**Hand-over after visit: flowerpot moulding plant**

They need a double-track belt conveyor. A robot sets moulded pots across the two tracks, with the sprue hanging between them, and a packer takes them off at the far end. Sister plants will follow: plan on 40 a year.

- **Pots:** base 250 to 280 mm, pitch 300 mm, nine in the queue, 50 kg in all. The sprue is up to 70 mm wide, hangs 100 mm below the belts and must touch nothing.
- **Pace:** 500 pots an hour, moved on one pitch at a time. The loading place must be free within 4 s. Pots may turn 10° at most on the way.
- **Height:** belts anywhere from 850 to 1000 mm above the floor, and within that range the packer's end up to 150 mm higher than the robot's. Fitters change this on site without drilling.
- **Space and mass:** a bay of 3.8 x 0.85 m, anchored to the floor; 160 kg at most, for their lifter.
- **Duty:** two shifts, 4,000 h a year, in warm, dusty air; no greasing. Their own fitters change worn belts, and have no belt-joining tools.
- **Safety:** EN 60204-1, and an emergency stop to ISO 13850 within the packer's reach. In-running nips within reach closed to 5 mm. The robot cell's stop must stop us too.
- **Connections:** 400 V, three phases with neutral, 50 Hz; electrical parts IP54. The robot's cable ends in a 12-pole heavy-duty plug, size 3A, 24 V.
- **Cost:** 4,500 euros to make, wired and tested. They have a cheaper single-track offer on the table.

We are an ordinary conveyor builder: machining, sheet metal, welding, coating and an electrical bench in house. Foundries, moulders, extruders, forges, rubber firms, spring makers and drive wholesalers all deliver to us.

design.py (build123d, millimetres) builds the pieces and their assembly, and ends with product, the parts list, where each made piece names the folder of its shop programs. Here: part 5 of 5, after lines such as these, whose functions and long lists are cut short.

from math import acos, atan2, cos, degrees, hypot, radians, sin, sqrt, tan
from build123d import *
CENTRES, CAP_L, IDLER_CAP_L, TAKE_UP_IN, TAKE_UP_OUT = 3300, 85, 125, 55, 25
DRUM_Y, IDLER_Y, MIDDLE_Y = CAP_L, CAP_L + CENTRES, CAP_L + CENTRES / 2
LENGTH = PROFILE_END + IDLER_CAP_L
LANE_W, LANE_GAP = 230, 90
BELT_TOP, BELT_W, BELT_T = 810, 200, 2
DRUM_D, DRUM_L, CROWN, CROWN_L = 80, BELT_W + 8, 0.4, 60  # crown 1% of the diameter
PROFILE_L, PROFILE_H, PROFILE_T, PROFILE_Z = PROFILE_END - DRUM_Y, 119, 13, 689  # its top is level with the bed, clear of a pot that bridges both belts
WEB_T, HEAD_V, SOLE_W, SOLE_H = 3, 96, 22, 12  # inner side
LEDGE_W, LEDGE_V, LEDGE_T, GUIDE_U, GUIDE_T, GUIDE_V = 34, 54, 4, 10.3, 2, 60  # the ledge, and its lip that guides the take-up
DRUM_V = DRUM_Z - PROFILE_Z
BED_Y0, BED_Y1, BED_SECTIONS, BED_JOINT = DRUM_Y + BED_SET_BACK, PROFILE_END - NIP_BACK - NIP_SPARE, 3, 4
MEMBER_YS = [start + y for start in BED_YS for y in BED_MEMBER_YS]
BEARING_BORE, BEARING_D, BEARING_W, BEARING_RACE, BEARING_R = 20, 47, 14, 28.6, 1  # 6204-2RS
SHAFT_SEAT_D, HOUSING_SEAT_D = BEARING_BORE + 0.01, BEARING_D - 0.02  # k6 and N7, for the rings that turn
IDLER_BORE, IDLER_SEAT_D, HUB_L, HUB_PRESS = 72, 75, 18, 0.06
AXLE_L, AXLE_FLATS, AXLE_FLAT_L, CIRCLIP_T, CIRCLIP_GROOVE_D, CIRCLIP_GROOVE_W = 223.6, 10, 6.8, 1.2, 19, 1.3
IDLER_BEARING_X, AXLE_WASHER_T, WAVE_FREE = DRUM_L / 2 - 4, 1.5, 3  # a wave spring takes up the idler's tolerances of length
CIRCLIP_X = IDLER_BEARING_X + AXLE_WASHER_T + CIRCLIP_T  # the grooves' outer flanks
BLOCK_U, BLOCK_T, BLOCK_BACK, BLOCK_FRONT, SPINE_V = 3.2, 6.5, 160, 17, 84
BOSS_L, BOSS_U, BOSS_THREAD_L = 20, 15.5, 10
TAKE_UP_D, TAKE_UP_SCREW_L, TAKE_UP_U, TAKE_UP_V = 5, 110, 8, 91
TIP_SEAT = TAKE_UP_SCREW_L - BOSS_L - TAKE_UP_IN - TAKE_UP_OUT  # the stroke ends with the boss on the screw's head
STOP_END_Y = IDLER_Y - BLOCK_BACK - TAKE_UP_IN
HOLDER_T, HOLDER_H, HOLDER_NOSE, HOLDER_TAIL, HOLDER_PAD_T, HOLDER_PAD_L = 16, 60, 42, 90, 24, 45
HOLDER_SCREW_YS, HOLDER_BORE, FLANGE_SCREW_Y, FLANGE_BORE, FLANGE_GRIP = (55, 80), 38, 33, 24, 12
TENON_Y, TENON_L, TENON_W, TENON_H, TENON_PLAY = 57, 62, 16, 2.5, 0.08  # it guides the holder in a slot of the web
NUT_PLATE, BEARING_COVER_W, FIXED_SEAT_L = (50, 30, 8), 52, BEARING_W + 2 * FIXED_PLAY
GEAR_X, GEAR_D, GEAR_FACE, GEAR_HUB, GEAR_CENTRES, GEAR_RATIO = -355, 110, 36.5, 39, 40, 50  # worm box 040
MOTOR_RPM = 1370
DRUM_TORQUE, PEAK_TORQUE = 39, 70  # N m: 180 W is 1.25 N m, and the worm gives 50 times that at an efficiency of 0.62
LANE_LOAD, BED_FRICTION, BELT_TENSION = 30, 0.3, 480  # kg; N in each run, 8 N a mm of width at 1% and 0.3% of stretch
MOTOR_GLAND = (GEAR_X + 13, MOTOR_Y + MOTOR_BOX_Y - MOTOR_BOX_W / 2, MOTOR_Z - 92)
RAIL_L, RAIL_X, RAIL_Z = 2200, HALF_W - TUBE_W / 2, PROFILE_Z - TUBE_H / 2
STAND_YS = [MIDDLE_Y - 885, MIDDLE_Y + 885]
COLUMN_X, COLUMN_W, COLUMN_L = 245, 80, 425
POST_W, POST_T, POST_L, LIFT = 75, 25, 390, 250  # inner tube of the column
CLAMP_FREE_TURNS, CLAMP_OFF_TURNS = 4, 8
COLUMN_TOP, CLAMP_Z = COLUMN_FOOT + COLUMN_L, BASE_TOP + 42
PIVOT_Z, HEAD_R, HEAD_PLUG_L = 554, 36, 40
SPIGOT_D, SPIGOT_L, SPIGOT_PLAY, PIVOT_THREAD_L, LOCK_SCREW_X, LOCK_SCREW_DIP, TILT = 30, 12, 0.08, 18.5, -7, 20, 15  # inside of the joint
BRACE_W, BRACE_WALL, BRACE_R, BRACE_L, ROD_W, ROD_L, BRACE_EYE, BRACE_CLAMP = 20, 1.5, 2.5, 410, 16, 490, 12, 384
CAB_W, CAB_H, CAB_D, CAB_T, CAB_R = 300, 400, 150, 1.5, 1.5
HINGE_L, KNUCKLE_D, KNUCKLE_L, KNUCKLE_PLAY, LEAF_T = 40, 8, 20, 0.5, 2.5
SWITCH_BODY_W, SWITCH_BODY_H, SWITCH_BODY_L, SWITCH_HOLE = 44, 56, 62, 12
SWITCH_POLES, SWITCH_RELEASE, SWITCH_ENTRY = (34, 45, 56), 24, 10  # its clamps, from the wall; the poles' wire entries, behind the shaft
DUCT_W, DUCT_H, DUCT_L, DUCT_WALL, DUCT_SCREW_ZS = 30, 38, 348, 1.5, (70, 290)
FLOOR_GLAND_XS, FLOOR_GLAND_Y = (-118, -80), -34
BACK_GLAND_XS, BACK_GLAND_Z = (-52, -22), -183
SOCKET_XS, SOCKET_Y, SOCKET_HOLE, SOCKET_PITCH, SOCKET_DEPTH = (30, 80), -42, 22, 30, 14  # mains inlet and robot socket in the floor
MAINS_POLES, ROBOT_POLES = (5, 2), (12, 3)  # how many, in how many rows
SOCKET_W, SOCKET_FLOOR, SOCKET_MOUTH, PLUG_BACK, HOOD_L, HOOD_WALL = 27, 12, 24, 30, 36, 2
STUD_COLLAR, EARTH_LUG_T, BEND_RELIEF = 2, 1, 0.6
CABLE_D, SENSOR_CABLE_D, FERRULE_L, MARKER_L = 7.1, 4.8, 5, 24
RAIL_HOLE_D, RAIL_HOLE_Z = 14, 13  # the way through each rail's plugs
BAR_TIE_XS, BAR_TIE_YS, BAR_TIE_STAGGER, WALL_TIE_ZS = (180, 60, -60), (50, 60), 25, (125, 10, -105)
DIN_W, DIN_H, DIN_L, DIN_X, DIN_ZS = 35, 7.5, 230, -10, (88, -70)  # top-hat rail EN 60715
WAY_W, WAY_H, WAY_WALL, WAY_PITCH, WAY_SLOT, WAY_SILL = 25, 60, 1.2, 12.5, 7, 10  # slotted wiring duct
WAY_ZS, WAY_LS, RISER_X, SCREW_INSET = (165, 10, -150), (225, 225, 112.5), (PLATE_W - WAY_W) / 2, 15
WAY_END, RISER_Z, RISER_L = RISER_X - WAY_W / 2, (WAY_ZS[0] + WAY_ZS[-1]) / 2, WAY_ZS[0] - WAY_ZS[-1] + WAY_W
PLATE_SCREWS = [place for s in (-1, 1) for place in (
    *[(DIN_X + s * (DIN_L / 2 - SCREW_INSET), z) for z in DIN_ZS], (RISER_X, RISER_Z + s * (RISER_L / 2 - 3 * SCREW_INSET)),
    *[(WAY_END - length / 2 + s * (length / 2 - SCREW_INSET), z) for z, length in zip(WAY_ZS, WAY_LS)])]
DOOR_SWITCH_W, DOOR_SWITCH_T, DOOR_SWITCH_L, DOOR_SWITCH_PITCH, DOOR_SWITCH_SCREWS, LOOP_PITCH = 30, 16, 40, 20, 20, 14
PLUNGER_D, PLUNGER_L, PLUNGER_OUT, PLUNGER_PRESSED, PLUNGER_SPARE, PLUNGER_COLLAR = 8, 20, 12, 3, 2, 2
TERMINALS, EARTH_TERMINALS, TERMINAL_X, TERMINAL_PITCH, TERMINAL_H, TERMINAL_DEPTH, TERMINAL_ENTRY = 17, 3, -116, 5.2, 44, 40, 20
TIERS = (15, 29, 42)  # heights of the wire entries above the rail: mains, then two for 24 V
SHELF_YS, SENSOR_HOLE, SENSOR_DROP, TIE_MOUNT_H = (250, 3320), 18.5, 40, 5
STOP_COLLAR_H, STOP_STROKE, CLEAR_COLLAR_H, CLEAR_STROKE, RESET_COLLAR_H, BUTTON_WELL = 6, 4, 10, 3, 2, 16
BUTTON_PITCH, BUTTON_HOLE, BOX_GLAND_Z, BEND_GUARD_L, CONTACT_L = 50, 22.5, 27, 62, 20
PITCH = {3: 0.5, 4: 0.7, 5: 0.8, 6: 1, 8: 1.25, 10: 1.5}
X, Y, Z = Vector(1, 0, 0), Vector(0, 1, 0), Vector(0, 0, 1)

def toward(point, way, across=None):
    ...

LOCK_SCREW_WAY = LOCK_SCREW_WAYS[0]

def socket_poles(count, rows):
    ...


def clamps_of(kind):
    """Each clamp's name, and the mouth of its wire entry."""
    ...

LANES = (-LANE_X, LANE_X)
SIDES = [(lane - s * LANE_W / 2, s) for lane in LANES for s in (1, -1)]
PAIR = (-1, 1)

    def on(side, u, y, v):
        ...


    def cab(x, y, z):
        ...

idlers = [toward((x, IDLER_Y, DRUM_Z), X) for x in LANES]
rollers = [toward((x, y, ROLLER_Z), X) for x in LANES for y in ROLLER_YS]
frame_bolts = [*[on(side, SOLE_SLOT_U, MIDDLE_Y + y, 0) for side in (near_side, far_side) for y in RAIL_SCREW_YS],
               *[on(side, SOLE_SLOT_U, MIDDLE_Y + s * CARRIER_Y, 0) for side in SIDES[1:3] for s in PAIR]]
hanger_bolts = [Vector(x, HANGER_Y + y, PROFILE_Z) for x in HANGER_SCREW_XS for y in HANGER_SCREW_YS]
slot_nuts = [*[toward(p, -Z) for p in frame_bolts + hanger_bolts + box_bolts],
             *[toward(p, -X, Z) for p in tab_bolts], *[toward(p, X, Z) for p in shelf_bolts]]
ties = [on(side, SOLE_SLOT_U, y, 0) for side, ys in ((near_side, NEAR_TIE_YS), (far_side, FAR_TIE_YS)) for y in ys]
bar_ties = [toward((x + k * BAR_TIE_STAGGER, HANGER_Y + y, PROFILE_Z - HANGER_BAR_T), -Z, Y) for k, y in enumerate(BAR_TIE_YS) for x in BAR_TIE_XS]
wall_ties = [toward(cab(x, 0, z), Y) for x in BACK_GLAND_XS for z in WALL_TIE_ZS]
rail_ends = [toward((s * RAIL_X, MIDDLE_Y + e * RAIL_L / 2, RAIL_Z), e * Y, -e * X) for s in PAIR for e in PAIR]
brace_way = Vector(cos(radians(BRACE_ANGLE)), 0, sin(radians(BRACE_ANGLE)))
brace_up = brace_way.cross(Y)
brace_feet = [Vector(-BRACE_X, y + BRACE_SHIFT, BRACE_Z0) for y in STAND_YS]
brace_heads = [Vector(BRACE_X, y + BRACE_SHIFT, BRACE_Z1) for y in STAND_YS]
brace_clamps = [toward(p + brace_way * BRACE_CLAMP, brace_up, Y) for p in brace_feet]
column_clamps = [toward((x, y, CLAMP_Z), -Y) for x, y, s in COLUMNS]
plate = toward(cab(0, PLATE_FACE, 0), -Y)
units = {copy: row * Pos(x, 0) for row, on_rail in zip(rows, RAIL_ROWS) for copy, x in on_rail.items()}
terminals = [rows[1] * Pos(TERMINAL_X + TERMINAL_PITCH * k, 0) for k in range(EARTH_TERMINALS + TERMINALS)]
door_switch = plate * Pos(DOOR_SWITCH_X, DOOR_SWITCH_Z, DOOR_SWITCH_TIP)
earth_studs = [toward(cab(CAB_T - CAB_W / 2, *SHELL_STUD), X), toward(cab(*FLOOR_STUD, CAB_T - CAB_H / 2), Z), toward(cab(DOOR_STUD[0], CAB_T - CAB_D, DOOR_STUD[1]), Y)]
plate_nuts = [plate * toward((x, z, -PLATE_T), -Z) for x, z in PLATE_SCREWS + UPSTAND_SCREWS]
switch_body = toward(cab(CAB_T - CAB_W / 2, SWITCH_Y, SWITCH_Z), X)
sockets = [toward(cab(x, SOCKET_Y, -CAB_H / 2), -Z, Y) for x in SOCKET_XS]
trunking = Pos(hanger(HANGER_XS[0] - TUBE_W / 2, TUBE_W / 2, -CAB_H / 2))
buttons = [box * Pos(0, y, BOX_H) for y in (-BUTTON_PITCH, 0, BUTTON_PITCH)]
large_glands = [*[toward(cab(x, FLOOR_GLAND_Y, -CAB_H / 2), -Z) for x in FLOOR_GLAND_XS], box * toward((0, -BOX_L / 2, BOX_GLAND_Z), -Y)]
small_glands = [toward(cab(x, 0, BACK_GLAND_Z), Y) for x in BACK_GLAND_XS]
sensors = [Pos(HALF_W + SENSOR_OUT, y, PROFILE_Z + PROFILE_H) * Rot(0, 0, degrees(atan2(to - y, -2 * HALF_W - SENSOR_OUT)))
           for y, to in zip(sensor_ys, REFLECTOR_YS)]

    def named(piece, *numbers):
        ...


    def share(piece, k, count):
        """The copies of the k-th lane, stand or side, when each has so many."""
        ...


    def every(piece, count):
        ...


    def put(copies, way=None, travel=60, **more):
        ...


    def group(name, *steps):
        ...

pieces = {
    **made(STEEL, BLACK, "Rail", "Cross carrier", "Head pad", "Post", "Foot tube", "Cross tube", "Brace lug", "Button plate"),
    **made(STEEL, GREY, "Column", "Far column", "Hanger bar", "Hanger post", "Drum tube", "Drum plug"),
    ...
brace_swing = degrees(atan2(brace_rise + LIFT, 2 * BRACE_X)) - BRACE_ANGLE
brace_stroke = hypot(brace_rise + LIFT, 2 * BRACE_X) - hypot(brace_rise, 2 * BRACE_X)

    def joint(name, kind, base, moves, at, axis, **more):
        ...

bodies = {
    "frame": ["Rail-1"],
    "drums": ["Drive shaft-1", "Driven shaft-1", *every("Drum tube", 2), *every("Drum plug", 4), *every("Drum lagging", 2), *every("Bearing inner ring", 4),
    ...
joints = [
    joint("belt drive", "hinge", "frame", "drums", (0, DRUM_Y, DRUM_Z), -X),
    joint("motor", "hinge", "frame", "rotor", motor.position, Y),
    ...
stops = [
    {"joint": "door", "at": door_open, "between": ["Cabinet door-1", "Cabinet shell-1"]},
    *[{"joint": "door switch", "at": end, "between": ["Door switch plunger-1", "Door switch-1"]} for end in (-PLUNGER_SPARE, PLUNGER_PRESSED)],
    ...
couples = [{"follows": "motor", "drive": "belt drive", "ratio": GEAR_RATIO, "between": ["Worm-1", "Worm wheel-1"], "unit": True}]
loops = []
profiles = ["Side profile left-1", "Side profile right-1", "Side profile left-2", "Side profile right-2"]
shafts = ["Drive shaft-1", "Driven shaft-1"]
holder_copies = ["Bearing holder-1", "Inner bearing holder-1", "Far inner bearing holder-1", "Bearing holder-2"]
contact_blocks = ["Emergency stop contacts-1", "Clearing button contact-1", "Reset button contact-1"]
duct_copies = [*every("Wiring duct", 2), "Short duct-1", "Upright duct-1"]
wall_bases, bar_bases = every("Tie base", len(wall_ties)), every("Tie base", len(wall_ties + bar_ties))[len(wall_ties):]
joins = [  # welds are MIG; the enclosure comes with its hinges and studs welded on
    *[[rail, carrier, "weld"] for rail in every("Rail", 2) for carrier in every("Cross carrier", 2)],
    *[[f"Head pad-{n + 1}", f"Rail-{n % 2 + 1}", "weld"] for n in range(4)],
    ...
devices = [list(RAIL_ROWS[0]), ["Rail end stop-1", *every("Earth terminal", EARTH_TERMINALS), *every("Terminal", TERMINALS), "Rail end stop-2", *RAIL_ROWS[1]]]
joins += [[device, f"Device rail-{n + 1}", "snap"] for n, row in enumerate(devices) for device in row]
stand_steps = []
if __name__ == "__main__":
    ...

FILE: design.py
    for k, y in enumerate(STAND_YS):
        n, (a, b) = k + 1, (2 * k + 1, 2 * k + 2)
        feet = [*share("Levelling foot", k, 2), *share("Anchor foot", k, 2)]
        columns, unclamped = {a: f"Column-{n}", b: f"Far column-{n}"}, {f"column clamp {c}": 360 * CLAMP_FREE_TURNS for c in (a, b)}
        bodies[f"columns {n}"] = [*columns.values(), *[c for piece in ("Column head", "Weld nut", "Stop weld nut", "Height stop screw, thread lock", "Tilt lock screw") for c in share(piece, k, 2)],
                                  *share("Column head pin", k, 4), f"Brace lug-{b}", f"Brace rod pin-{n}", f"Brace pin nut-{b}"]
        bodies[f"base {n}"] = [*share("Foot tube", k, 2), *share("Post", k, 2), f"Cross tube-{n}", *feet, f"Brace lug-{a}", f"Brace pin-{n}", f"Brace pin nut-{a}",
                               *[c for piece in ("Tube plug", "Rivet nut", "Foot lock nut") for c in share(piece, k, 4)]]
        bodies.update({f"column clamp {c}": [f"Column clamp screw-{c}"] for c in (a, b)})
        bodies[f"brace tube {n}"] = [f"Brace tube-{n}", f"Brace weld nut-{n}", f"Brace clamp bolt-{n}"]
        bodies[f"brace rod {n}"] = [f"Brace rod-{n}"]
        joints += [
            joint(f"tilt {n}", "hinge", "frame", f"columns {n}", (0, y, PIVOT_Z), X, range=[-TILT, TILT], holds_by=[f"Tilt lock screw-{a}", f"Head bracket-{a}"]),
            *[joint(f"column clamp {c}", "screw", f"columns {n}", f"column clamp {c}", column_clamps[c - 1].position - Y * COLUMN_W / 2, -Y, pitch=PITCH[8],
                    range=[0, 360 * CLAMP_OFF_TURNS], comes_out=True) for c in (a, b)],
            joint(f"height {n}", "slide", f"columns {n}", f"base {n}", (-COLUMN_X, y, CLAMP_Z), -Z, range=[0, LIFT], after=unclamped,
                  holds_by=[f"Column clamp screw-{a}", f"Post-{a}"]),
            joint(f"brace swing {n}", "hinge", f"base {n}", f"brace tube {n}", brace_feet[k], -Y, range=[0, brace_swing]),
            joint(f"brace length {n}", "slide", f"brace tube {n}", f"brace rod {n}", brace_clamps[k].position, brace_way, range=[0, brace_stroke],
                  holds_by=[f"Brace clamp bolt-{n}", f"Brace rod-{n}"]),
        ]
        stops += [{"joint": f"height {n}", "at": 0, "between": [f"Column head-{a}", f"Post-{a}"]},
                  {"joint": f"height {n}", "at": LIFT, "between": [f"Height stop screw, thread lock-{a}", f"Post-{a}"]}]
        loops.append({"between": [f"brace rod {n}", f"columns {n}"], "at": list(brace_heads[k]), "axis": list(Y)})
        for c in (a, b):
            joins += [[f"Cross tube-{n}", f"Foot tube-{c}", "weld"], [f"Post-{c}", f"Foot tube-{c}", "weld"], *[[f"{nut}-{c}", columns[c], "weld"] for nut in ("Weld nut", "Stop weld nut")],
                      *[[pin, piece, "press"] for pin in share("Column head pin", c - 1, 2) for piece in (f"Column head-{c}", columns[c])],
                      *[[nut, f"Foot tube-{c}", "crimp"] for nut in share("Rivet nut", c - 1, 2)], *[[plug, f"Foot tube-{c}", "press"] for plug in share("Tube plug", c - 1, 2)]]
        joins += [[f"Brace lug-{a}", f"Cross tube-{n}", "weld"], [f"Brace lug-{b}", columns[b], "weld"], [f"Brace weld nut-{n}", f"Brace tube-{n}", "weld"]]
        stand_steps.append(group(
            f"stand {n}",
            put(f"Cross tube-{n}"), put(f"Foot tube-{a}", -X), put(f"Foot tube-{b}", X), put([*share("Post", k, 2), f"Brace lug-{a}"], Z),
            group(f"near column {n}", put(columns[a]), put(f"Weld nut-{a}", -Y), put(f"Stop weld nut-{a}", Y)), put(f"@near column {n}", Z, COLUMN_L),
            group(f"far column {n}", put(columns[b]), put(f"Weld nut-{b}", -Y), put(f"Stop weld nut-{b}", Y), put(f"Brace lug-{b}", -X)), put(f"@far column {n}", Z, COLUMN_L),
            put(share("Column clamp screw", k, 2), -Y), put(share("Height stop screw, thread lock", k, 2), Y),
            put(share("Rivet nut", k, 4), -Z), put(share("Foot lock nut", k, 4), -Z), put(feet, -Z),
            put(share("Tube plug", k, 4)[::2], -Y), put(share("Tube plug", k, 4)[1::2], Y),
            group(f"brace {n}", put(f"Brace tube-{n}"), put(f"Brace weld nut-{n}", brace_up), put(f"Brace rod-{n}", brace_way, ROD_L), put(f"Brace clamp bolt-{n}", brace_up)),
            put(f"@brace {n}", Y), put([f"Brace pin-{n}", f"Brace rod pin-{n}"], -Y), put(share("Brace pin nut", k, 2), Y),
            put(share("Column head", k, 2), Z), put(share("Column head pin", a - 1, 2), -X), put(share("Column head pin", b - 1, 2), X),
            put(f"Head bracket-{a}", -X), put(f"Head bracket-{b}", X),
            put(f"Pivot washer-{a}", X), put(f"Pivot bolt-{a}", X), put(f"Pivot washer-{b}", -X), put(f"Pivot bolt-{b}", -X),
            put(share("Tilt lock screw", k, 2), LOCK_SCREW_WAY)))

    # Lanes. A drag screw, set once on the bench to 0.3 N m of drag, keeps each take-up screw where the key leaves it.
    lane_steps, roller_steps = [], []
    for k, x in enumerate(LANES):
        n, (a, b) = k + 1, (2 * k + 1, 2 * k + 2)
        ends, blocks, washers = ((a, -X), (b, X)), {a: f"Take-up block-{n}", b: f"Far take-up block-{n}"}, {a: f"Idler washer-{n}", b: f"Idler wave washer-{n}"}
        bodies[f"take-up {n}"] = [f"Idler axle-{n}", *blocks.values(), *washers.values(), *share("Take-up drag screw", k, 2), *share("Circlip", k, 2),
                                  *share("Fork pin", k, 2), *share("Bearing inner ring", k + 2, 2), f"Nip guard-{n}", *share("Nip guard screw, thread lock", k, 4)]
        bodies[f"idler {n}"] = [f"Idler tube-{n}", *share("Idler hub", k, 2), *share("Bearing outer ring", k + 2, 2)]
        joints += [joint(f"take-up {n}", "slide", "frame", f"take-up {n}", idlers[k].position, Y, range=[-TAKE_UP_IN, TAKE_UP_OUT]),
                   joint(f"idler {n}", "hinge", f"take-up {n}", f"idler {n}", idlers[k].position, -X)]
        stops += [{"joint": f"take-up {n}", "at": -TAKE_UP_IN, "between": [blocks[a], f"Stop bar-{a}"]},
                  *[{"joint": f"take-up screw {c}", "at": 360 * TAKE_UP_OUT / PITCH[TAKE_UP_D], "between": [f"Take-up screw-{c}", blocks[c]]} for c in (a, b)]]
        couples.append({"follows": f"idler {n}", "drive": "belt drive", "between": [f"Idler tube-{n}", f"Drum lagging-{n}"], "belt": f"Belt-{n}"})
        joins += [[f"Drum lagging-{n}", f"Drum tube-{n}", "glue"], [f"Coupling hub-{n}", shafts[k], "clamp"]]
        for c in (a, b):
            bodies[f"take-up screw {c}"] = [f"Take-up screw-{c}"]
            bodies[f"return roller {c}"] = [f"Return roller-{c}"]
            joints += [joint(f"take-up screw {c}", "screw", f"take-up {n}", f"take-up screw {c}", on(SIDES[c - 1], TAKE_UP_U, IDLER_Y - BLOCK_BACK + BOSS_L - BOSS_THREAD_L / 2, TAKE_UP_V), -Y,
                             pitch=PITCH[TAKE_UP_D], range=[360 * end / PITCH[TAKE_UP_D] for end in (-TAKE_UP_IN, TAKE_UP_OUT)], holds_by=[f"Take-up drag screw-{c}", f"Take-up screw-{c}"]),
                       joint(f"return roller {c}", "hinge", "frame", f"return roller {c}", rollers[c - 1].position, -X)]
            loops.append({"between": ["frame", f"take-up screw {c}"], "at": list(on(SIDES[c - 1], TAKE_UP_U, STOP_END_Y - TIP_SEAT / 2, TAKE_UP_V)), "axis": list(Y)})
            couples += [{"follows": f"return roller {c}", "drive": "belt drive", "between": [f"Return roller-{c}", f"Drum lagging-{n}"], "belt": f"Belt-{n}", "crossed": True}]  # the belt is open, and turns the roller backward with its outer face
            joins += [[f"Drum plug-{c}", shafts[k], "weld"], [f"Drum plug-{c}", f"Drum tube-{n}", "weld"], [f"Idler hub-{c}", f"Idler tube-{n}", "press"],
                      [f"Bearing inner ring-{c}", shafts[k], "press"], [f"Bearing outer ring-{c + 4}", f"Idler hub-{c}", "press"], [f"Circlip-{c}", f"Idler axle-{n}", "snap"],
                      [f"Fork pin-{c}", blocks[c], "press"]]
        lane_steps.append(group(
            f"lane {n}",
            *[group(f"side {c}", put(profiles[c - 1]),
                    put([f"Slot nut-{i + 1}" for i, p in enumerate(slot_nuts) if abs(p.position.X - SIDES[c - 1][0]) < SOLE_W], Y, PROFILE_L),
                    put([f"Stop bar-{c}", f"Nut plate-{c}"], -out), put(share("Stop bar screw", c - 1, 2), out)) for c, out in ends],
            put(f"@side {a}"), put(share("Cross member", k, len(MEMBER_YS)), Z, 80), put(share("Slider bed", k, BED_SECTIONS), Z), put(f"@side {b}", X), put(f"Drum guard-{n}", -Y, 120),
            *[step for c, out in ends for step in (put(share("Bed screw", c - 1, len(MEMBER_YS)), out), put(share("Ledge screw", c - 1, len(MEMBER_YS)), -Z, 80))],
            group(f"drum {n}", put(shafts[k]), put(f"Drum plug-{a}", (2 * k - 1) * X, DRUM_L), put(f"Drum plug-{b}", (1 - 2 * k) * X, DRUM_L),
                  put(f"Drum tube-{n}", X, 2 * DRUM_L), put(f"Drum lagging-{n}", (1 - 2 * k) * X, 2 * DRUM_L),  # seats and crown are now finished between the shaft's centres
                  *[put([f"Bearing inner ring-{c}", f"Bearing outer ring-{c}"], out, 140) for c, out in ends], put(f"Coupling key-{n}", Z)),
            put(f"@drum {n}", -Y, 100),
            *[step for c, out in ends for step in (put(holder_copies[c - 1], out, 140), put(share("Holder screw, thread lock", c - 1, 2), out))],
            group(f"idler {n}", put(f"Idler tube-{n}"),
                  *[step for c, out in ends for step in (put(f"Idler hub-{c}", out), put([f"Bearing inner ring-{c + 4}", f"Bearing outer ring-{c + 4}"], out))],
                  put(f"Idler axle-{n}", X, LANE_W),
                  *[step for c, out in ends for step in (
                      put(washers[c], out), put(f"Circlip-{c}", out),
                      group(f"take-up {c}", put(blocks[c]), put(f"Take-up screw-{c}", path=[[0, TAKE_UP_SCREW_L - TAKE_UP_OUT + 1, 0], [0, 0, 20]]), put(f"Take-up drag screw-{c}", -out)),
                      put(f"@take-up {c}", out), put(f"Fork pin-{c}", Z))],
                  put(f"Nip guard-{n}", path=[[0, -10, 0], [0, 0, 60]]), *[put(share("Nip guard screw, thread lock", c - 1, 2), -out) for c, out in ends]),
            put(f"@idler {n}", Y, 200),
            put(f"Belt-{n}", in_place="wound"),  # slipped on from the side, with the idler run in
            put([f"Drive cap left-{n}", f"Drive cap right-{n}"], -Y, 100), put([f"Idler cap left-{n}", f"Idler cap right-{n}"], Y, 180), put(share("End cap screw", k, 8), -Z),
            put(f"Inner strip-{n}", (1 - 2 * k) * X)))
        for c in (a, b):  # a return roller goes in and out from below, with the lane on its frame
            roller_steps += [
                group(f"return roller {c}", put([f"Return roller-{c}", f"Return roller axle-{c}"]), put(f"Roller block-{2 * c - 1}", -X), put(f"Roller block-{2 * c}", X),
                      put(f"Roller guard-{c}", -Z), *[put(share("Roller guard screw", c - 1, 4)[i::2], s * Y) for i, s in enumerate(PAIR)]),
                put(f"@return roller {c}", -Z, 100, turn={"at": list(rollers[c - 1].position), "axis": list(Z), "angle": 60}),
                put(share("Roller block screw", c - 1, 2), -Z, 80)]

    order = [
        put("Rail-1"), put(every("Cross carrier", 2), X), put("Rail-2", X), put(every("Head pad", 4), -Z),
        *stand_steps, put("@stand 1", -Z), put("@stand 2", -Z), put(every("Head bracket screw", 8), -Z, 25),
        *lane_steps, put("@lane 1", Z), put("@lane 2", Z, 200),
        group("bridge", put("Holder bridge-1"), put(every("Bridge dowel", 4), Z)),
        put("@bridge", -Z), put(every("Bridge bolt, thread lock", 2), -Z),  # the drums are now set square, and only then are the holders' screws made tight
        *[put(every(piece, len(frame_bolts)), -Z, 80) for piece in ("Frame washer", "Frame spring washer", "Frame screw, thread lock")],  # the washers go up on their screws
        group("hanger", put("Hanger bar-1"), put(every("Hanger post", 2), -Z), put([*every("Hanger post plug", 2), *bar_bases], -Z)), put("@hanger", -Z),
        put(every("Hanger washer", len(hanger_bolts)), -Z), put(every("Hanger screw", len(hanger_bolts)), -Z), *roller_steps,
        group("coupling", put("Coupling hub-1"), put("Coupling spider-1", X), put("Coupling hub-2", X)),
        put("@coupling", Z, 100), put(every("Coupling shell", 2), -Z, 100), put(every("Coupling screw, thread lock", 4), -Z, 100),
        put("Coupling back-1", -Z, 100), put("Coupling cover-1", -Y, 150), put(every("Coupling cover screw", 2), -Z),
        put("Bearing cover-1", X), put(every("Bearing cover screw", 2), X),
        put(every("Reflector bracket", 2), -X), put(named("Bracket screw", 1, 2, 3, 4), -X), put(every("Reflector", 2), X),
        put(["Loading sensor bracket-1", "Removal sensor bracket-1"], X), put(named("Bracket screw", 5, 6, 7, 8), X),
        put(named("Sensor nut", 1, 3), Z), put(every("Light sensor", 2), Z), put(named("Sensor nut", 2, 4), -Z),
        put(["Drive end strip-1", "Motor side strip-1", "Idler end strip-1"], -X), put("Sensor side strip-1", X), put(every("Tie mount", len(ties)), -Z),
        put("Drive flange-1", -X, 120), put(every("Drive flange screw, thread lock", 2), -X), put("Gearbox key-1", Z),
        group("gearmotor", put(["Motor-1", "Motor shaft-1"]), put([*every("Motor stud", 4), "Motor gland-1"], -Y, 120),
              put(["Gearbox-1", "Breather-1", "Worm wheel-1", "Worm-1"], -Y),
              *[put(share("Motor nut, thread lock", k, 2), path=[[0, -6.3, 0], [60 * s, 0, 0]]) for k, s in enumerate(PAIR)]),
        put("@gearmotor", -X, 120), *[put(every("Gearbox bolt, thread lock", 4)[k::2], path=[[17, 0, 0], [0, 0, 90 * s], [0, -150, 0]]) for k, s in enumerate(PAIR)],
        put("Shaft cover-1", -X), put("Cover ring-1", -X), put(every("Cover ring screw, thread lock", 4), -X),
        group("cabinet",
              put("Cabinet shell-1"), put("Earth stud-1", X), put("Earth stud-2", Z), put(every("Standoff", 4), -Y, CAB_D),
              put(every("Hinge pin leaf", 2), X),  # so far the enclosure's maker; its door comes complete too, and is taken off for the wiring
              put(named("Clinch nut", 1, 2), path=[[0, -10, 0], [30, 0, 0], [0, -CAB_D, 0]]), put(named("Clinch nut", 3, 4), -Y, CAB_D),
              group("mounting plate", put("Mounting plate-1"), put(every("Mounting plate nut", len(plate_nuts)), Y),
                    put([*every("Device rail", 2), *duct_copies[:3]], -Y), put(duct_copies[3], -Y, 80),
                    put(every("Device rail screw", len(PLATE_SCREWS)), -Y, 80), *[put(row[k::2], -Y) for row in devices for k in (0, 1)], put(every("Terminal bridge", 2), -Y)),
              put("@mounting plate", -Y, CAB_D), put(every("Mounting plate screw", 4), -Y, CAB_D),
              put("Main switch-1", path=[[0, -55, 0], [0, 0, -100], [17, 0, 0], [0, -100, 0]]), put("Switch seal-1", -X), put("Switch plate-1", -X),
              put(every("Switch screw", 2), -X), put("Switch handle-1", -X),
              group("upstand", put("Door switch bracket-1"), put(every("Door switch nut", 2), -X)),
              put("@upstand", -Y, CAB_D), put(every("Door switch bracket screw", 2), -Y, CAB_D),
              put(["Door switch-1", "Door switch plunger-1"], -Y), put(every("Door switch screw", 2), X, 30),
              put(every("Socket seal", 2), -Z), put(["Mains inlet-1", "Robot socket-1"], -Z), put(every("Socket screw", 4), -Z), put(every("Socket nut", 4), Z, 20),
              put(named("Cable gland", 1, 2), -Z), put(named("Cable gland nut", 1, 2), Z, 15),
              put([*every("Sensor cable gland", 2), *wall_bases], Y),
              put(every("Sensor gland nut", 2), path=[[0, -90, 0], [0, 0, 30], [0, -CAB_D, 0]]),
              put([*every("Wiring duct lid", 2), "Short duct lid-1"], -Y, CAB_D), put("Upright duct lid-1", -Y, CAB_D), put("Earth nut-1", X, 20), put("Earth nut-2", Z, 30),
              group("door", put("Cabinet door-1"), put([*every("Hinge door leaf", 2), "Earth stud-3"], Y), put("Door gasket-1", Y),
                    put("Lock seal-1", -Y), put(["Lock body-1", "Lock insert-1"], -Y), put(["Lock nut-1", "Earth nut-3"], Y), put("Lock cam-1", Y), put("Lock cam screw, thread lock-1", Y)),
              put("@door", path=[[10, 0, 0], [0, -80, 0]]),
              put(every("Hinge pin", 2), path=[[0, 0, HINGE_L + 1], [-3, -3, 0], [0, -60, 0]]),  # pins and earth lug are fitted with the door swung open
              group("bridging plug", put("Bridging plug-1"), put("Bridging plug hood-1", -Z)), put("@bridging plug", -Z), put("Plug clip-1", Y)),
        *[put([f"Thread seal ring-{n}", f"Thread seal-{n}"], -Y) for n in range(1, 5)],
        put("@cabinet", -Y, 350), put(every("Cabinet washer", 4), Y), put(every("Cabinet screw", 4), Y),
        put("Trunking-1", -X), put(every("Trunking screw", 2), -X),
        put("Button plate-1", -Z), put(named("Bracket screw", 9, 10), -Z), put("Button box base-1", -X), put(every("Button box screw", 4), -Z),
        put("Button box gland-1", -Y), put("Cable gland nut-3", Y, 12),
        group("button lid", put("Button box lid-1"), put(["Emergency stop body-1", "Emergency stop button-1"], Z), put(["Clearing button body-1", "Clearing button-1"], Z),
              put(["Reset button body-1", "Reset button-1"], Z), put(every("Button nut", 3), -Z), put(contact_blocks, -Z)),
        put("@button lid", path=[[0, 0, 28], [-10, 0, 0], [0, 0, 40]]), put("Trunking lid-1", -X),
        *[put(every("Rail plug", 4)[k::2], s * Y, 20) for k, s in enumerate(PAIR)],  # threaded on the cables as these are laid
    ]

    # Supplies: 400 V, three phases, N and PE, 1 A, from the mains inlet through the main switch; 24 V, 1.25 A, from the power supply.
    # The 0V side is earthed at earth terminal 2. Terminals 10 to 12 (+24V) and 13 to 15 (0V) are bridged. The supply is fused with 10 A at most.
    # Earth: inlet, earth terminals, motor cable, studs on cabinet and door; contact washers and toothed slot nuts bond hanger and lanes.
    # Motor: motor breaker, both contactors, terminals 1 to 3, motor cable. It has no brake, heater or fan of its own to feed.
    # Door interlock: from L1 on the main switch's line side through its leading contact 07-08 and the door switch to D1 of its undervoltage release,
    # and through the coil and the second leading contact from D2 back to L2. With the main switch off, door switch and coil are dead on both sides.
    # An open door trips the main switch, and keeps it from being turned on.
    # Contactor coils: safety contact 13-14 feeds contactor 1 directly; contact 23-24 feeds contactor 2 through controller output 1, and reports to input 5.
    # Emergency stop: each channel of the safety relay passes the stop button (terminals 4 to 7, button cable), then the robot cell (socket poles 9 to 12).
    # Reset: its own button, terminal 9 and both mirror contacts; the safety relay acts only when the button is let go again.
    # Clearing button: controller input 3, terminals 8 and 10, button cable.
    # Light sensors: controller inputs 1 and 2, terminals 11 to 17, one sensor cable each.
    # Robot socket: release (controller output 2, relay 1), pot placed (relay 2, controller input 4), two stop channels out (33-34, 43-44), and two in
    # from the contacts of the cell's stop buttons and guard door, all free of potential. The bridging plug links poles 9-10 and 11-12,
    # and closes the socket, until the cell's cable takes its place.
    def ferrule(copy, place, out):
        return {"on": copy, "by": "ferrule", "at": list(place.position), "out": list(out)}

    def clamp(n, piece="Terminal"):
        """The lower clamp of a block on the terminal rail."""
        place = terminals[n - 1 + EARTH_TERMINALS * (piece == "Terminal")] * Pos(0, -TERMINAL_H / 2, TERMINAL_ENTRY)
        return ferrule(f"{piece}-{n}", place, -Z)

    def contact(button, s, z):
        """A clamp on the side of a contact block that faces away from the gland, and the way round the block to it, which is the slack for lifting the lid."""
        way = [(s * (26 + 3 * button), -CONTACT_L / 2), (s * (26 + 3 * button), CONTACT_L), (s * 19, 1.5 * CONTACT_L)]
        return ferrule(contact_blocks[button], buttons[button] * Pos(s * 10, CONTACT_L / 2, z), Y), [list((buttons[button] * Pos(x, y, z)).position) for x, y in way]

    def grip(copy, place, height=10):
        return {"by": copy, "at": list((place * Pos(0, 0, height)).position), "along": list(place.z_axis.direction)}

    def slot_ties(d, *numbers):
        return {f"t{n}": {"tie": f"Tie mount-{n}", "at": list(ties[n - 1] - Z * (TIE_MOUNT_H + d / 2)), "along": list(Y)} for n in numbers}

    def base_ties(letter, n, copies, places):
        """The n-th sensor cable's half of these tie bases."""
        count = len(copies) // 2
        return {f"{letter}{k}": {"tie": copy, "at": list((place * Pos(0, 0, TIE_MOUNT_H + SENSOR_CABLE_D / 2)).position), "along": list(place.y_axis.direction)}
                for k, (copy, place) in enumerate(list(zip(copies, places))[(n - 1) * count:n * count], 1)}

    def jacket_end(point, along):
        return {"by": "strip", "at": list(point), "along": list(along)}

    def field_cable(name, kind, d, size, start, holds, runs, jacket, cores):
        """A cable from a unit to the cabinet, where its jacket ends. A core is (net, pin, colour, amps, terminal, free length)."""
        return {"name": name, "after": "Cable gland nut-3", "holds": holds,
                "ends": {"unit": start, "jacket": jacket, **{f"x{pin}": end for net, pin, colour, amps, end, free in cores}},
                "runs": [*runs, *[["jacket", free, f"x{pin}"] for net, pin, colour, amps, end, free in cores]],
                "cables": [{"kind": kind, "d": d, "from": "unit", "to": "jacket", "cores": [[net, pin, pin, colour, amps] for net, pin, colour, amps, end, free in cores]}],
                "wires": [[net, f"jacket.{pin}", f"x{pin}.1", f"{size} mm2 {colour}", amps] for net, pin, colour, amps, end, free in cores]}

    def down_trunking(x, y, gland, sag):
        """Down the trunking, and in a half circle up into a gland of the cabinet's floor: the way to the marker sleeve, its two ends, and the way on."""
        line = [(trunking * Pos(x, y, z)).position for z in (DUCT_L, DUCT_L / 2, 0)]
        half = (gland.position - line[-1]) / 2
        spread = degrees(MARKER_L / 2 / half.length)

        def loop(angle):
            return list(line[-1] + half * (1 - cos(radians(angle))) - Z * (sag + half.length * sin(radians(angle))))

        marker = {name: {"at": loop(a), "along": list(half.normalized() * sin(radians(a)) - Z * cos(radians(a)))} for name, a in (("m1", 90 - spread), ("m2", 90 + spread))}
        return [*map(list, line), loop(0), loop(35)], marker, [loop(145), loop(180)]

    def through_rail(rail, start, end):
        """In by one plug, along the rail's floor beside the screws' access holes, and out by the other."""
        front, rear = [list((p * Pos(0, RAIL_HOLE_Z)).position) for p in rail_ends[2 * rail - 2:2 * rail]]
        floor = [[(-1) ** rail * (RAIL_X - 8), MIDDLE_Y + s * (RAIL_L / 2 - 150), RAIL_Z - 18] for s in (1, 0, -1)]
        return {"via": [f"t{start}", (ties[end - 1] - ties[start - 1]).length + 9, rear, *floor, front, f"t{end}"], "in": f"Rail-{rail}", "dressed": True}

    def sensor_cable(n, name, net, holds, runs):
        plug = {"on": f"Light sensor-{n}", "by": "M12 4", "at": list(sensors[n - 1].position - Z * SENSOR_DROP), "out": list(-Z)}
        cores = [("+24V", "1", "brown", 0.03, clamp(10 + n), 115), ("0V", "3", "blue", 0.03, clamp(12 + n), 115), (net, "4", "black", 0.01, clamp(15 + n), 115)]
        x = BACK_GLAND_XS[n - 1]
        holds = {**holds, **base_ties("b", n, bar_bases, bar_ties), **base_ties("p", n, wall_bases, wall_ties), "g": grip(f"Sensor cable gland-{n}", small_glands[n - 1])}
        under_bar = ["b1", BAR_TIE_XS[0] - BAR_TIE_XS[1], "b2", BAR_TIE_XS[1] - BAR_TIE_XS[2], "b3", 140, "p1"]
        return field_cable(name, "3x0.34 cable", SENSOR_CABLE_D, 0.34, plug, holds,
                           [*runs, under_bar, ["p1", WALL_TIE_ZS[0] - WALL_TIE_ZS[1], "p2", WALL_TIE_ZS[1] - WALL_TIE_ZS[2], "p3", 148, list(cab(x, 48, BACK_GLAND_Z + 25)), "g", 24, "jacket"]], jacket_end(cab(x, -14, BACK_GLAND_Z), -Y), cores)

    floor_ends = [jacket_end(cab(x, FLOOR_GLAND_Y, 13 - CAB_H / 2), Z) for x in FLOOR_GLAND_XS]
    motor_down, motor_marker, motor_up = down_trunking(-28, 6, large_glands[0], 29)
    button_down, button_marker, button_up = down_trunking(-24, -6, large_glands[1], 36)
    marker_sleeve = {"via": ["m1", MARKER_L, "m2"], "cover": "white sleeve"}
    button_nets = [("S11", 0, -1, -26, 110), ("STOP1", 0, -1, -36, 110), ("S21", 0, 1, -26, 110), ("STOP2", 0, 1, -36, 110),
                   ("CLEAR", 1, -1, -38, 160), ("RESET", 2, -1, -38, 215), ("+24V", 1, 1, -38, 160)]  # net, button, side, height, free length
    button_cable = field_cable(
        "Button cable", "7x0.5 grey cable", CABLE_D, 0.5, jacket_end((large_glands[2] * Pos(0, 0, -9)).position, Y),
        {"g1": grip("Button box gland-1", large_glands[2], BEND_GUARD_L - 5), **slot_ties(CABLE_D, 1, 2, 3), **button_marker, "g2": grip("Cable gland-2", large_glands[1])},
        [["unit", BEND_GUARD_L + 4, "g1", 147, "t1"], through_rail(1, 1, 2), ["t2", 141, "t3"],
         ["t3", 615, [-266, 360, 676], *button_down, "m1"], marker_sleeve, ["m2", 98, *button_up, "g2", 23, "jacket"]],
        floor_ends[1], [(net[0], str(k + 1), "blue", 0.05, clamp(4 + k), 98) for k, net in enumerate(button_nets)])
    for k, (net, button, s, z, free) in enumerate(button_nets, 1):
        button_cable["ends"][f"s{k}"], way = contact(button, s, z)
        past_stop = [list(Vector(way[0]) - Y * (button * BUTTON_PITCH))] * (button > 0)
        button_cable["runs"].append(["unit", free, *past_stop, *way, f"s{k}"])
        button_cable["wires"].append([net, f"unit.{k}", f"s{k}.1", "0.5 mm2 blue", 0.05])
    button_cable["ends"]["link"], way = contact(2, 1, -38)  # +24V goes on from the clearing button to the reset button
    button_cable["runs"].append([f"s{len(button_nets)}", 105, *way, "link"])
    button_cable["wires"].append(["+24V", f"s{len(button_nets)}.1", "link.1", "0.5 mm2 blue", 0.05])

    # Inside the cabinet. A line is a net, its colour, its amps and the clamps that it joins in turn; two wires in a clamp share a twin ferrule.
    TAGS = {"X0": "Mains inlet-1", "X2": "Robot socket-1", "Q0": "Main switch-1", "Q1": "Motor breaker-1", "K1": "Contactor-1", "K2": "Contactor-2",
            "F1": "Control breaker-1", "G1": "Power supply-1", "A1": "Controller-1", "K0": "Safety relay-1", "K3": "Robot relay-1", "K4": "Robot relay-2"}
    mains_circuit = [
        *[line for n, core in enumerate("UVW", 1) for line in (
            (f"L{n}", "black", 1, f"X0:{n} Q0:{2 * n - 1}"), (f"1L{n}", "black", 1, f"Q0:{2 * n} Q1:{2 * n - 1}"),
            (f"2L{n}", "black", 0.65, f"Q1:{2 * n} K1:{2 * n}"), (f"3L{n}", "black", 0.65, f"K1:{2 * n - 1} K2:{2 * n - 1}"), (core, "black", 0.65, f"K2:{2 * n} X1:{n}"))],
        ("1L3", "black", 0.3, "Q1:5 F1:1"), ("4L3", "black", 0.3, "F1:2 G1:L"), ("N", "blue", 0.3, "X0:4 G1:N"), ("PE", "green-yellow", 0, "X0:5 PE:1"),
        ("L1", "orange", 0.02, "Q0:1 Q0:07"), ("L2", "orange", 0.02, "Q0:3 Q0:D2"),
    ]
    control_circuit = [
        ("+24V", "blue", 0.5, "G1:P1 X1:10"), ("+24V", "blue", 0.2, "X1:11 A1:P A1:C2 K4:11"), ("+24V", "blue", 0.25, "X1:12 K0:A1 K0:13"), ("+24V", "blue", 0.15, "G1:P2 K0:23"),
        ("0V", "white", 0.35, "G1:M1 X1:13"), ("0V", "white", 0.25, "X1:14 A1:M K3:A2 K0:A2"), ("0V", "white", 0.25, "G1:M2 K2:A2 K1:A2"), ("0V>PE", "green-yellow", 0, "X1:15 PE:2"),
        ("S11", "blue", 0.05, "X1:4 K0:S11"), ("STOP1", "blue", 0.05, "X1:5 X2:9"), ("S12", "blue", 0.05, "X2:10 K0:S12"),
        ("S21", "blue", 0.05, "X1:6 K0:S21"), ("STOP2", "blue", 0.05, "X1:7 X2:11"), ("S22", "blue", 0.05, "X2:12 K0:S22"),
        ("SAFE1", "blue", 0.13, "K0:14 K1:A1"), ("SAFE2", "blue", 0.15, "K0:24 A1:C1 A1:I5"), ("RUN", "blue", 0.13, "A1:Q1 K2:A1"),
        ("RESET", "blue", 0.02, "X1:9 K2:22"), ("MIRROR", "blue", 0.02, "K2:21 K1:21"), ("S34", "blue", 0.02, "K1:22 K0:S34"),
        ("LOADED", "blue", 0.01, "X1:16 A1:I1"), ("FULL", "blue", 0.01, "X1:17 A1:I2"), ("CLEAR", "blue", 0.01, "X1:8 A1:I3"),
        ("RELEASE", "blue", 0.01, "A1:Q2 K3:A1"), ("PLACED", "blue", 0.01, "K4:14 A1:I4"),
        *[(f"ROBOT{n}", "orange", 0.05, f"X2:{n} {end}") for n, end in enumerate("K0:33 K3:11 K0:34 K3:14 K0:43 K4:A1 K0:44 K4:A2".split(), 1)],
    ]

    # Each clamp's copy, its mouth in the plate's coordinates, and whether the wire leaves it upward (1) or downward
    def on_plate(place):
        return (plate.inverse() * place).position

    cabinet_clamps = {
        **{f"{tag}:{name}": (copy, on_plate(units[copy] * Pos(mouth)), 1 if mouth.Y > 0 else -1)
           for tag, copy in TAGS.items() if copy in units for name, mouth in clamps_of(copy[:-2]).items()},
        **{f"{tag}:{k + 1}": (f"{piece}-{k + 1}", on_plate(place * Pos(0, TERMINAL_H / 2, TERMINAL_ENTRY)), 1)
           for tag, piece, blocks in (("PE", "Earth terminal", terminals[:EARTH_TERMINALS]), ("X1", "Terminal", terminals[EARTH_TERMINALS:])) for k, place in enumerate(blocks)},
        **{f"Q0:{k + 1}": (TAGS["Q0"], on_plate(switch_body * Pos(SWITCH_ENTRY, (-1) ** k * SWITCH_BODY_H / 2, SWITCH_POLES[k // 2])), (-1) ** k) for k in range(6)},
        **{f"Q0:{name}": (TAGS["Q0"], on_plate(switch_body * Pos(s * LOOP_PITCH / 2, SWITCH_BODY_H / 2, SWITCH_RELEASE)), 1) for name, s in zip(("07", "D2"), PAIR)},
        **{f"{tag}:{k + 1}": (TAGS[tag], on_plate(place * Pos(*pole, -SOCKET_DEPTH)), 1)
           for tag, place, poles in zip(("X0", "X2"), sockets, (MAINS_POLES, ROBOT_POLES)) for k, pole in enumerate(socket_poles(*poles))},
    }

    def cabinet_harness(name, circuit, wire, tier):
        """A trunk lies in each duct at the tier's height, and each wire leaves it by the slot nearest its clamp."""
        wires = [[net, f"{a}.1", f"{b}.1", f"{wire} {colour}", amps] for net, colour, amps, chain in circuit for a, b in zip(chain.split(), chain.split()[1:])]
        level, ends, slots, runs = DIN_H + tier, {}, {}, []
        forks = {"riser": Vector(RISER_X, WAY_ZS[1], level)}

        def world(point):
            return list((plate * Pos(point)).position)

        def run(start, points, end, last, **more):
            line = [forks[start], *points, last]
            legs = [b - a for a, b in zip(line, line[1:])]
            length = sum(leg.length for leg in legs) - sum(3 * (a.get_angle(b) / 90) ** 2 for a, b in zip(legs, legs[1:]))  # less the rounded corners
            runs.append({"via": [start, round(length + 0.5, 1), *map(world, points), end], "dressed": True, **more})

        for end in sorted({end for line in circuit for end in line[3].split()}):
            copy, mouth, s = cabinet_clamps[end]
            ends[end] = ferrule(copy, plate * Pos(mouth), s * Z)
            duct = min((k for k, z in enumerate(WAY_ZS) if s * (z - mouth.Y) > 0), key=lambda k: abs(WAY_ZS[k] - mouth.Y))
            slots.setdefault(duct, {}).setdefault(int((WAY_END - mouth.X) / WAY_PITCH), []).append(end)
        for duct, z in enumerate(WAY_ZS):
            fork, corner = "riser", [Vector(RISER_X, z, level)] * (duct != 1)
            for slot, leaving in sorted(slots[duct].items()):
                x, last = WAY_END - WAY_PITCH * (slot + 0.5), slot >= max(slots[duct]) - (duct < 2)
                if not last:
                    before, fork = fork, f"duct{duct + 1}slot{slot + 1}"
                    forks[fork] = Vector(x + WAY_PITCH / 2, z, level)
                    far = (forks[fork] - forks[before]).length > 2 * WAY_PITCH
                    run(before, corner, fork, forks[fork], **({"in": duct_copies[3 if corner else duct]} if far else {}))
                    corner = []
                for end in leaving:
                    copy, mouth, s = cabinet_clamps[end]
                    gate = Vector(x + max(-1.5, min(1.5, mouth.X - x)), z - s * (WAY_W / 2 + 4 * last), mouth.Z if last else (mouth.Z + level) / 2)
                    slant = WAY_W / 4 if hypot(forks[fork].X - gate.X, level - gate.Z) < 2 * WAY_PITCH else 0  # close behind a fork the wire slants to its slot, for a wider bend
                    run(fork, [Vector(gate.X, z - s * slant, gate.Z)] * last + [gate], end, mouth + Y * (s * FERRULE_L))
        return {"name": name, "after": "Sensor gland nut-2", "ends": ends, "runs": runs, "wires": wires,
                "holds": {fork: {"at": world(point), "along": list(Z if fork == "riser" else X)} for fork, point in forks.items()}}

    def earth_lug(n, out):
        stud = earth_studs[n - 1] * Pos(0, 0, STUD_COLLAR)
        return {"on": f"Earth stud-{n}", "by": "ring M6", "at": list(stud.position), "out": list(out), "row": list(stud.z_axis.direction)}

    def earth_wire(name, start, length, points, end):
        return {"name": name, "after": "Sensor gland nut-2", "ends": {"a": start, "b": end}, "runs": [["a", length, *map(list, points), "b"]],
                "wires": [["PE", "a.1", "b.1", "2.5 mm2 flex green-yellow", 0]]}

    def interlock_wire(net, s, length):
        release = switch_body * Pos(s * LOOP_PITCH / 2, -SWITCH_BODY_H / 2, SWITCH_RELEASE)
        door = door_switch * Pos(0, -s * LOOP_PITCH / 2, -PLUNGER_OUT - DOOR_SWITCH_L)
        return {"name": f"Door interlock {net}", "after": "Sensor gland nut-2", "runs": [["a", length, "b"]], "wires": [[net, "a.1", "b.1", "1.5 mm2 red", 0.02]],
                "ends": {"a": ferrule("Main switch-1", release, -Z), "b": ferrule("Door switch-1", door, Y)}}

    def plug_link(net, first):
        """A loop in the bridging plug's hood, from that pole to the next."""
        poles = [(sockets[1] * Pos(*pole, PLUG_BACK)).position for pole in socket_poles(*ROBOT_POLES)[first - 1:first + 1]]
        return {"name": f"Plug link {first}-{first + 1}", "after": "Bridging plug-1", "runs": [["a", 40, "b"]], "wires": [[net, "a.1", "b.1", "0.25 mm2 blue", 0.05]],
                "ends": {end: {"on": "Bridging plug-1", "by": "solder", "at": list(pole), "out": list(-Z)} for end, pole in zip("ab", poles)}}

    harnesses = [
        field_cable("Motor cable", "4x1 grey cable", CABLE_D, 1, {"on": "Motor-1", "by": "lead", "at": list(Vector(MOTOR_GLAND) + Y * 30), "out": list(-Y)},  # ring lugs on its terminal board and earth screw
                    {"g1": grip("Motor gland-1", toward(MOTOR_GLAND, -Y)), **motor_marker, "g2": grip("Cable gland-1", large_glands[0])},
                    [["unit", 40, "g1", 660, *[list(Vector(MOTOR_GLAND) + step) for step in ((8, -52, -10), (30, -56, -32), (52, -20, -42), (62, 50, -45))],
                      *motor_down, "m1"], marker_sleeve, ["m2", 73, *motor_up, "g2", 23, "jacket"]],
                    floor_ends[0], [("U", "1", "brown", 0.65, clamp(1), 100), ("V", "2", "black", 0.65, clamp(2), 102), ("W", "3", "grey", 0.65, clamp(3), 104),
                                    ("PE", "4", "green-yellow", 0, clamp(EARTH_TERMINALS, "Earth terminal"), 105)]),
        button_cable,
        sensor_cable(1, "Loading sensor cable", "LOADED", slot_ties(SENSOR_CABLE_D, 10), [["unit", 120, "t10", 135, "b1"]]),
        sensor_cable(2, "Removal sensor cable", "FULL", slot_ties(SENSOR_CABLE_D, *range(4, 10)),
                     [["unit", 150, "t4", 131, "t5", 131, "t6", 131, "t7"], through_rail(2, 7, 8), ["t8", 141, "t9", 130, "b1"]]),
        cabinet_harness("Mains wiring", mains_circuit, "1.5 mm2", TIERS[0]),
        cabinet_harness("Control wiring", control_circuit, "0.5 mm2 600 V", TIERS[1]),  # insulated for the mains, whose ducts it shares
        interlock_wire("08", -1, 55), interlock_wire("D1", 1, 77),
        plug_link("STOP1>S12", 9), plug_link("STOP2>S22", 11),
        earth_wire("Cabinet earth", clamp(1, "Earth terminal"), 105, [cab(-120, -55, -128)], earth_lug(1, Y)),
        earth_wire("Door earth", earth_lug(2, -X), 185, [cab(58, -108, -172)], earth_lug(3, -Z)),
    ]

    def held_to(*seats, length=None):
        """A seat is (diameter, z, band about the size as drawn); a length is (a point on the datum face, one on the other face, band)."""
        features = [{"at": [d / 2, 0, z], "size": band} for d, z, band in seats]
        if not length:
            return {"general": "ISO 2768-mK", "features": features}
        return {"general": "ISO 2768-mK", "datums": [length[0]], "features": [*features, {"at": length[1], "place": length[2]}]}

    def located(*more):
        """A bearing holder: the tenon's flanks are held to the bearing's seat, which is bored in the same set-up."""
        seat = [BEARING_D / 2, 0, BEARING_W / 2]
        flanks = [{"at": [TENON_Y, s * (TENON_W - TENON_PLAY) / 2, -TENON_H / 2], "place": TENON_PLAY / 4} for s in PAIR]
        return {"general": "ISO 2768-mK", "datums": [[TENON_Y, TENON_W, 0], seat], "features": [{"at": seat, "size": "H7"}, *flanks, *more]}

    def slotted(s):
        """A side profile: only the width of the tenon's slot is close, from one milled flank to the other."""
        lower, upper = [[s * WEB_T / 2, TENON_Y, DRUM_V + e * TENON_W / 2] for e in PAIR]
        return {"general": "ISO 2768-mK", "datums": [[0, TENON_Y, LEDGE_V], lower], "features": [{"at": upper, "place": 0.03}]}

    tolerances = {
        "Idler tube": held_to(*[(IDLER_SEAT_D, s * (IDLER_BEARING_X - HUB_L / 2), "JS7") for s in PAIR],
                              length=(*[[(IDLER_SEAT_D + IDLER_BORE) / 4, 0, s * (IDLER_BEARING_X - HUB_L)] for s in PAIR], 0.2)),
        "Idler hub": held_to((IDLER_SEAT_D + HUB_PRESS, -HUB_L / 2, "js7"), (HOUSING_SEAT_D, -BEARING_W / 2, "JS7"),
                             length=(*[[(HOLDER_BORE + BEARING_D) / 4, 0, -depth] for depth in (HUB_L, BEARING_W)], 0.05)),
        "Idler axle": held_to(length=(*[[(CIRCLIP_GROOVE_D + BEARING_BORE) / 4, 0, s * CIRCLIP_X] for s in PAIR], 0.2)),
        "Bearing holder": located({"at": [(HOLDER_BORE + BEARING_D) / 4, 0, FIXED_SEAT_L], "place": 0.05}),
        **{name: located({"at": [0, s * HOLDER_H / 2, HOLDER_T / 2], "place": 0.03}) for name, s in (("Inner bearing holder", -1), ("Far inner bearing holder", 1))},
        "Side profile left": slotted(1),
        "Side profile right": slotted(-1),
        **dict.fromkeys(("Drive shaft", "Driven shaft"), held_to(*[(SHAFT_SEAT_D, s * (LANE_W + BEARING_W) / 2, "js5") for s in PAIR])),
        # Both inner holders are strung on one mandrel and bolted to their bridge while the dowel holes are reamed; the three stay a set
        "together": [["Inner bearing holder", "Holder bridge"], ["Far inner bearing holder", "Holder bridge"]],
    }
    payload = 10 * LANE_LOAD * len(LANES)  # N

    product = {
        "name": "Double-track belt conveyor",
        "yearly": 40,
        "pieces": pieces, "bodies": bodies, "joins": joins, "joints": joints, "stops": stops, "loops": loops, "couples": couples,
        "bends": [[f"Belt-{k + 1}", piece] for k in range(2) for piece in (f"Idler tube-{k + 1}", *share("Idler hub", k, 2), *share("Bearing outer ring", k + 2, 2))],  # the take-up stretches the belt
        "followers": [{"joint": "door switch", "between": ["Door switch plunger-1", "Cabinet door-1"], "toward": 1}],
        "harnesses": harnesses, "tolerances": tolerances,
        "drives": [{"joint": "belt drive", "by": ["Motor-1", "Motor shaft-1"], "rated": DRUM_TORQUE, "peak": PEAK_TORQUE, "speed": 6 * MOTOR_RPM / GEAR_RATIO, "brake": False}],
        "tools": [{"on": share("Slider bed", k, BED_SECTIONS)[BED_SECTIONS // 2], "at": [x, MIDDLE_Y, BELT_TOP - BELT_T], "payload_kg": LANE_LOAD} for k, x in enumerate(LANES)],
        "carries": [{"on": every("Slider bed", len(LANES) * BED_SECTIONS), "newtons": payload}],
        "order": order,
        "show": [{"move": {"main switch": 90}, "seconds": 0.5}, {"move": {"reset button": CLEAR_STROKE}, "seconds": 0.2},
                 {"move": {"reset button": 0, "clearing button": CLEAR_STROKE}, "seconds": 0.3},
                 {"move": {"belt drive": 540}, "seconds": 3.3, "steady": True}, {"move": {"clearing button": 0, "emergency stop": STOP_STROKE}, "seconds": 0.3},
                 {"move": {"main switch": 0, "door lock": 90}, "seconds": 0.5}, {"move": {"door": 100}, "seconds": 1.2}],
        "spec": {"volts": 400, "watts": 300, "ip": 54, "size": [755, LENGTH, 870],
                 "grams": 145000,
                 "work": [{"drive": "belt drive", "by": "motor", "out": "idler 1", "travel": 360, "newtons": payload * BED_FRICTION * DRUM_D / 2, "rated": 1000 * DRUM_TORQUE}],
                 "loads": [{"joint": "belt drive", "newton_metres": DRUM_TORQUE},
                           *[{"on": f"{drum}-{n}", "newtons": 2 * BELT_TENSION, "way": list(way)} for drum, way in (("Drum tube", Y), ("Idler tube", -Y)) for n in (1, 2)]],  # drum and idler pull against each other through the profiles, and nothing of it leaves the lane
                 "mates": [["Side profile left-1", "slot B8"], ["Drive flange-1", "worm box 040 drive"], ["Drive shaft-1", "keyed shaft 18"],
                           ["Driven shaft-1", "keyed shaft 20"], ["Bearing holder-2", "housing seat 6204"], ["Idler hub-1", "housing seat 6204"],
                           ["Driven shaft-1", "shaft seat 6204"], ["Loading sensor bracket-1", "sensor bracket M18"], ["Motor-1", "IEC 63 B14 motor"]]},
    }
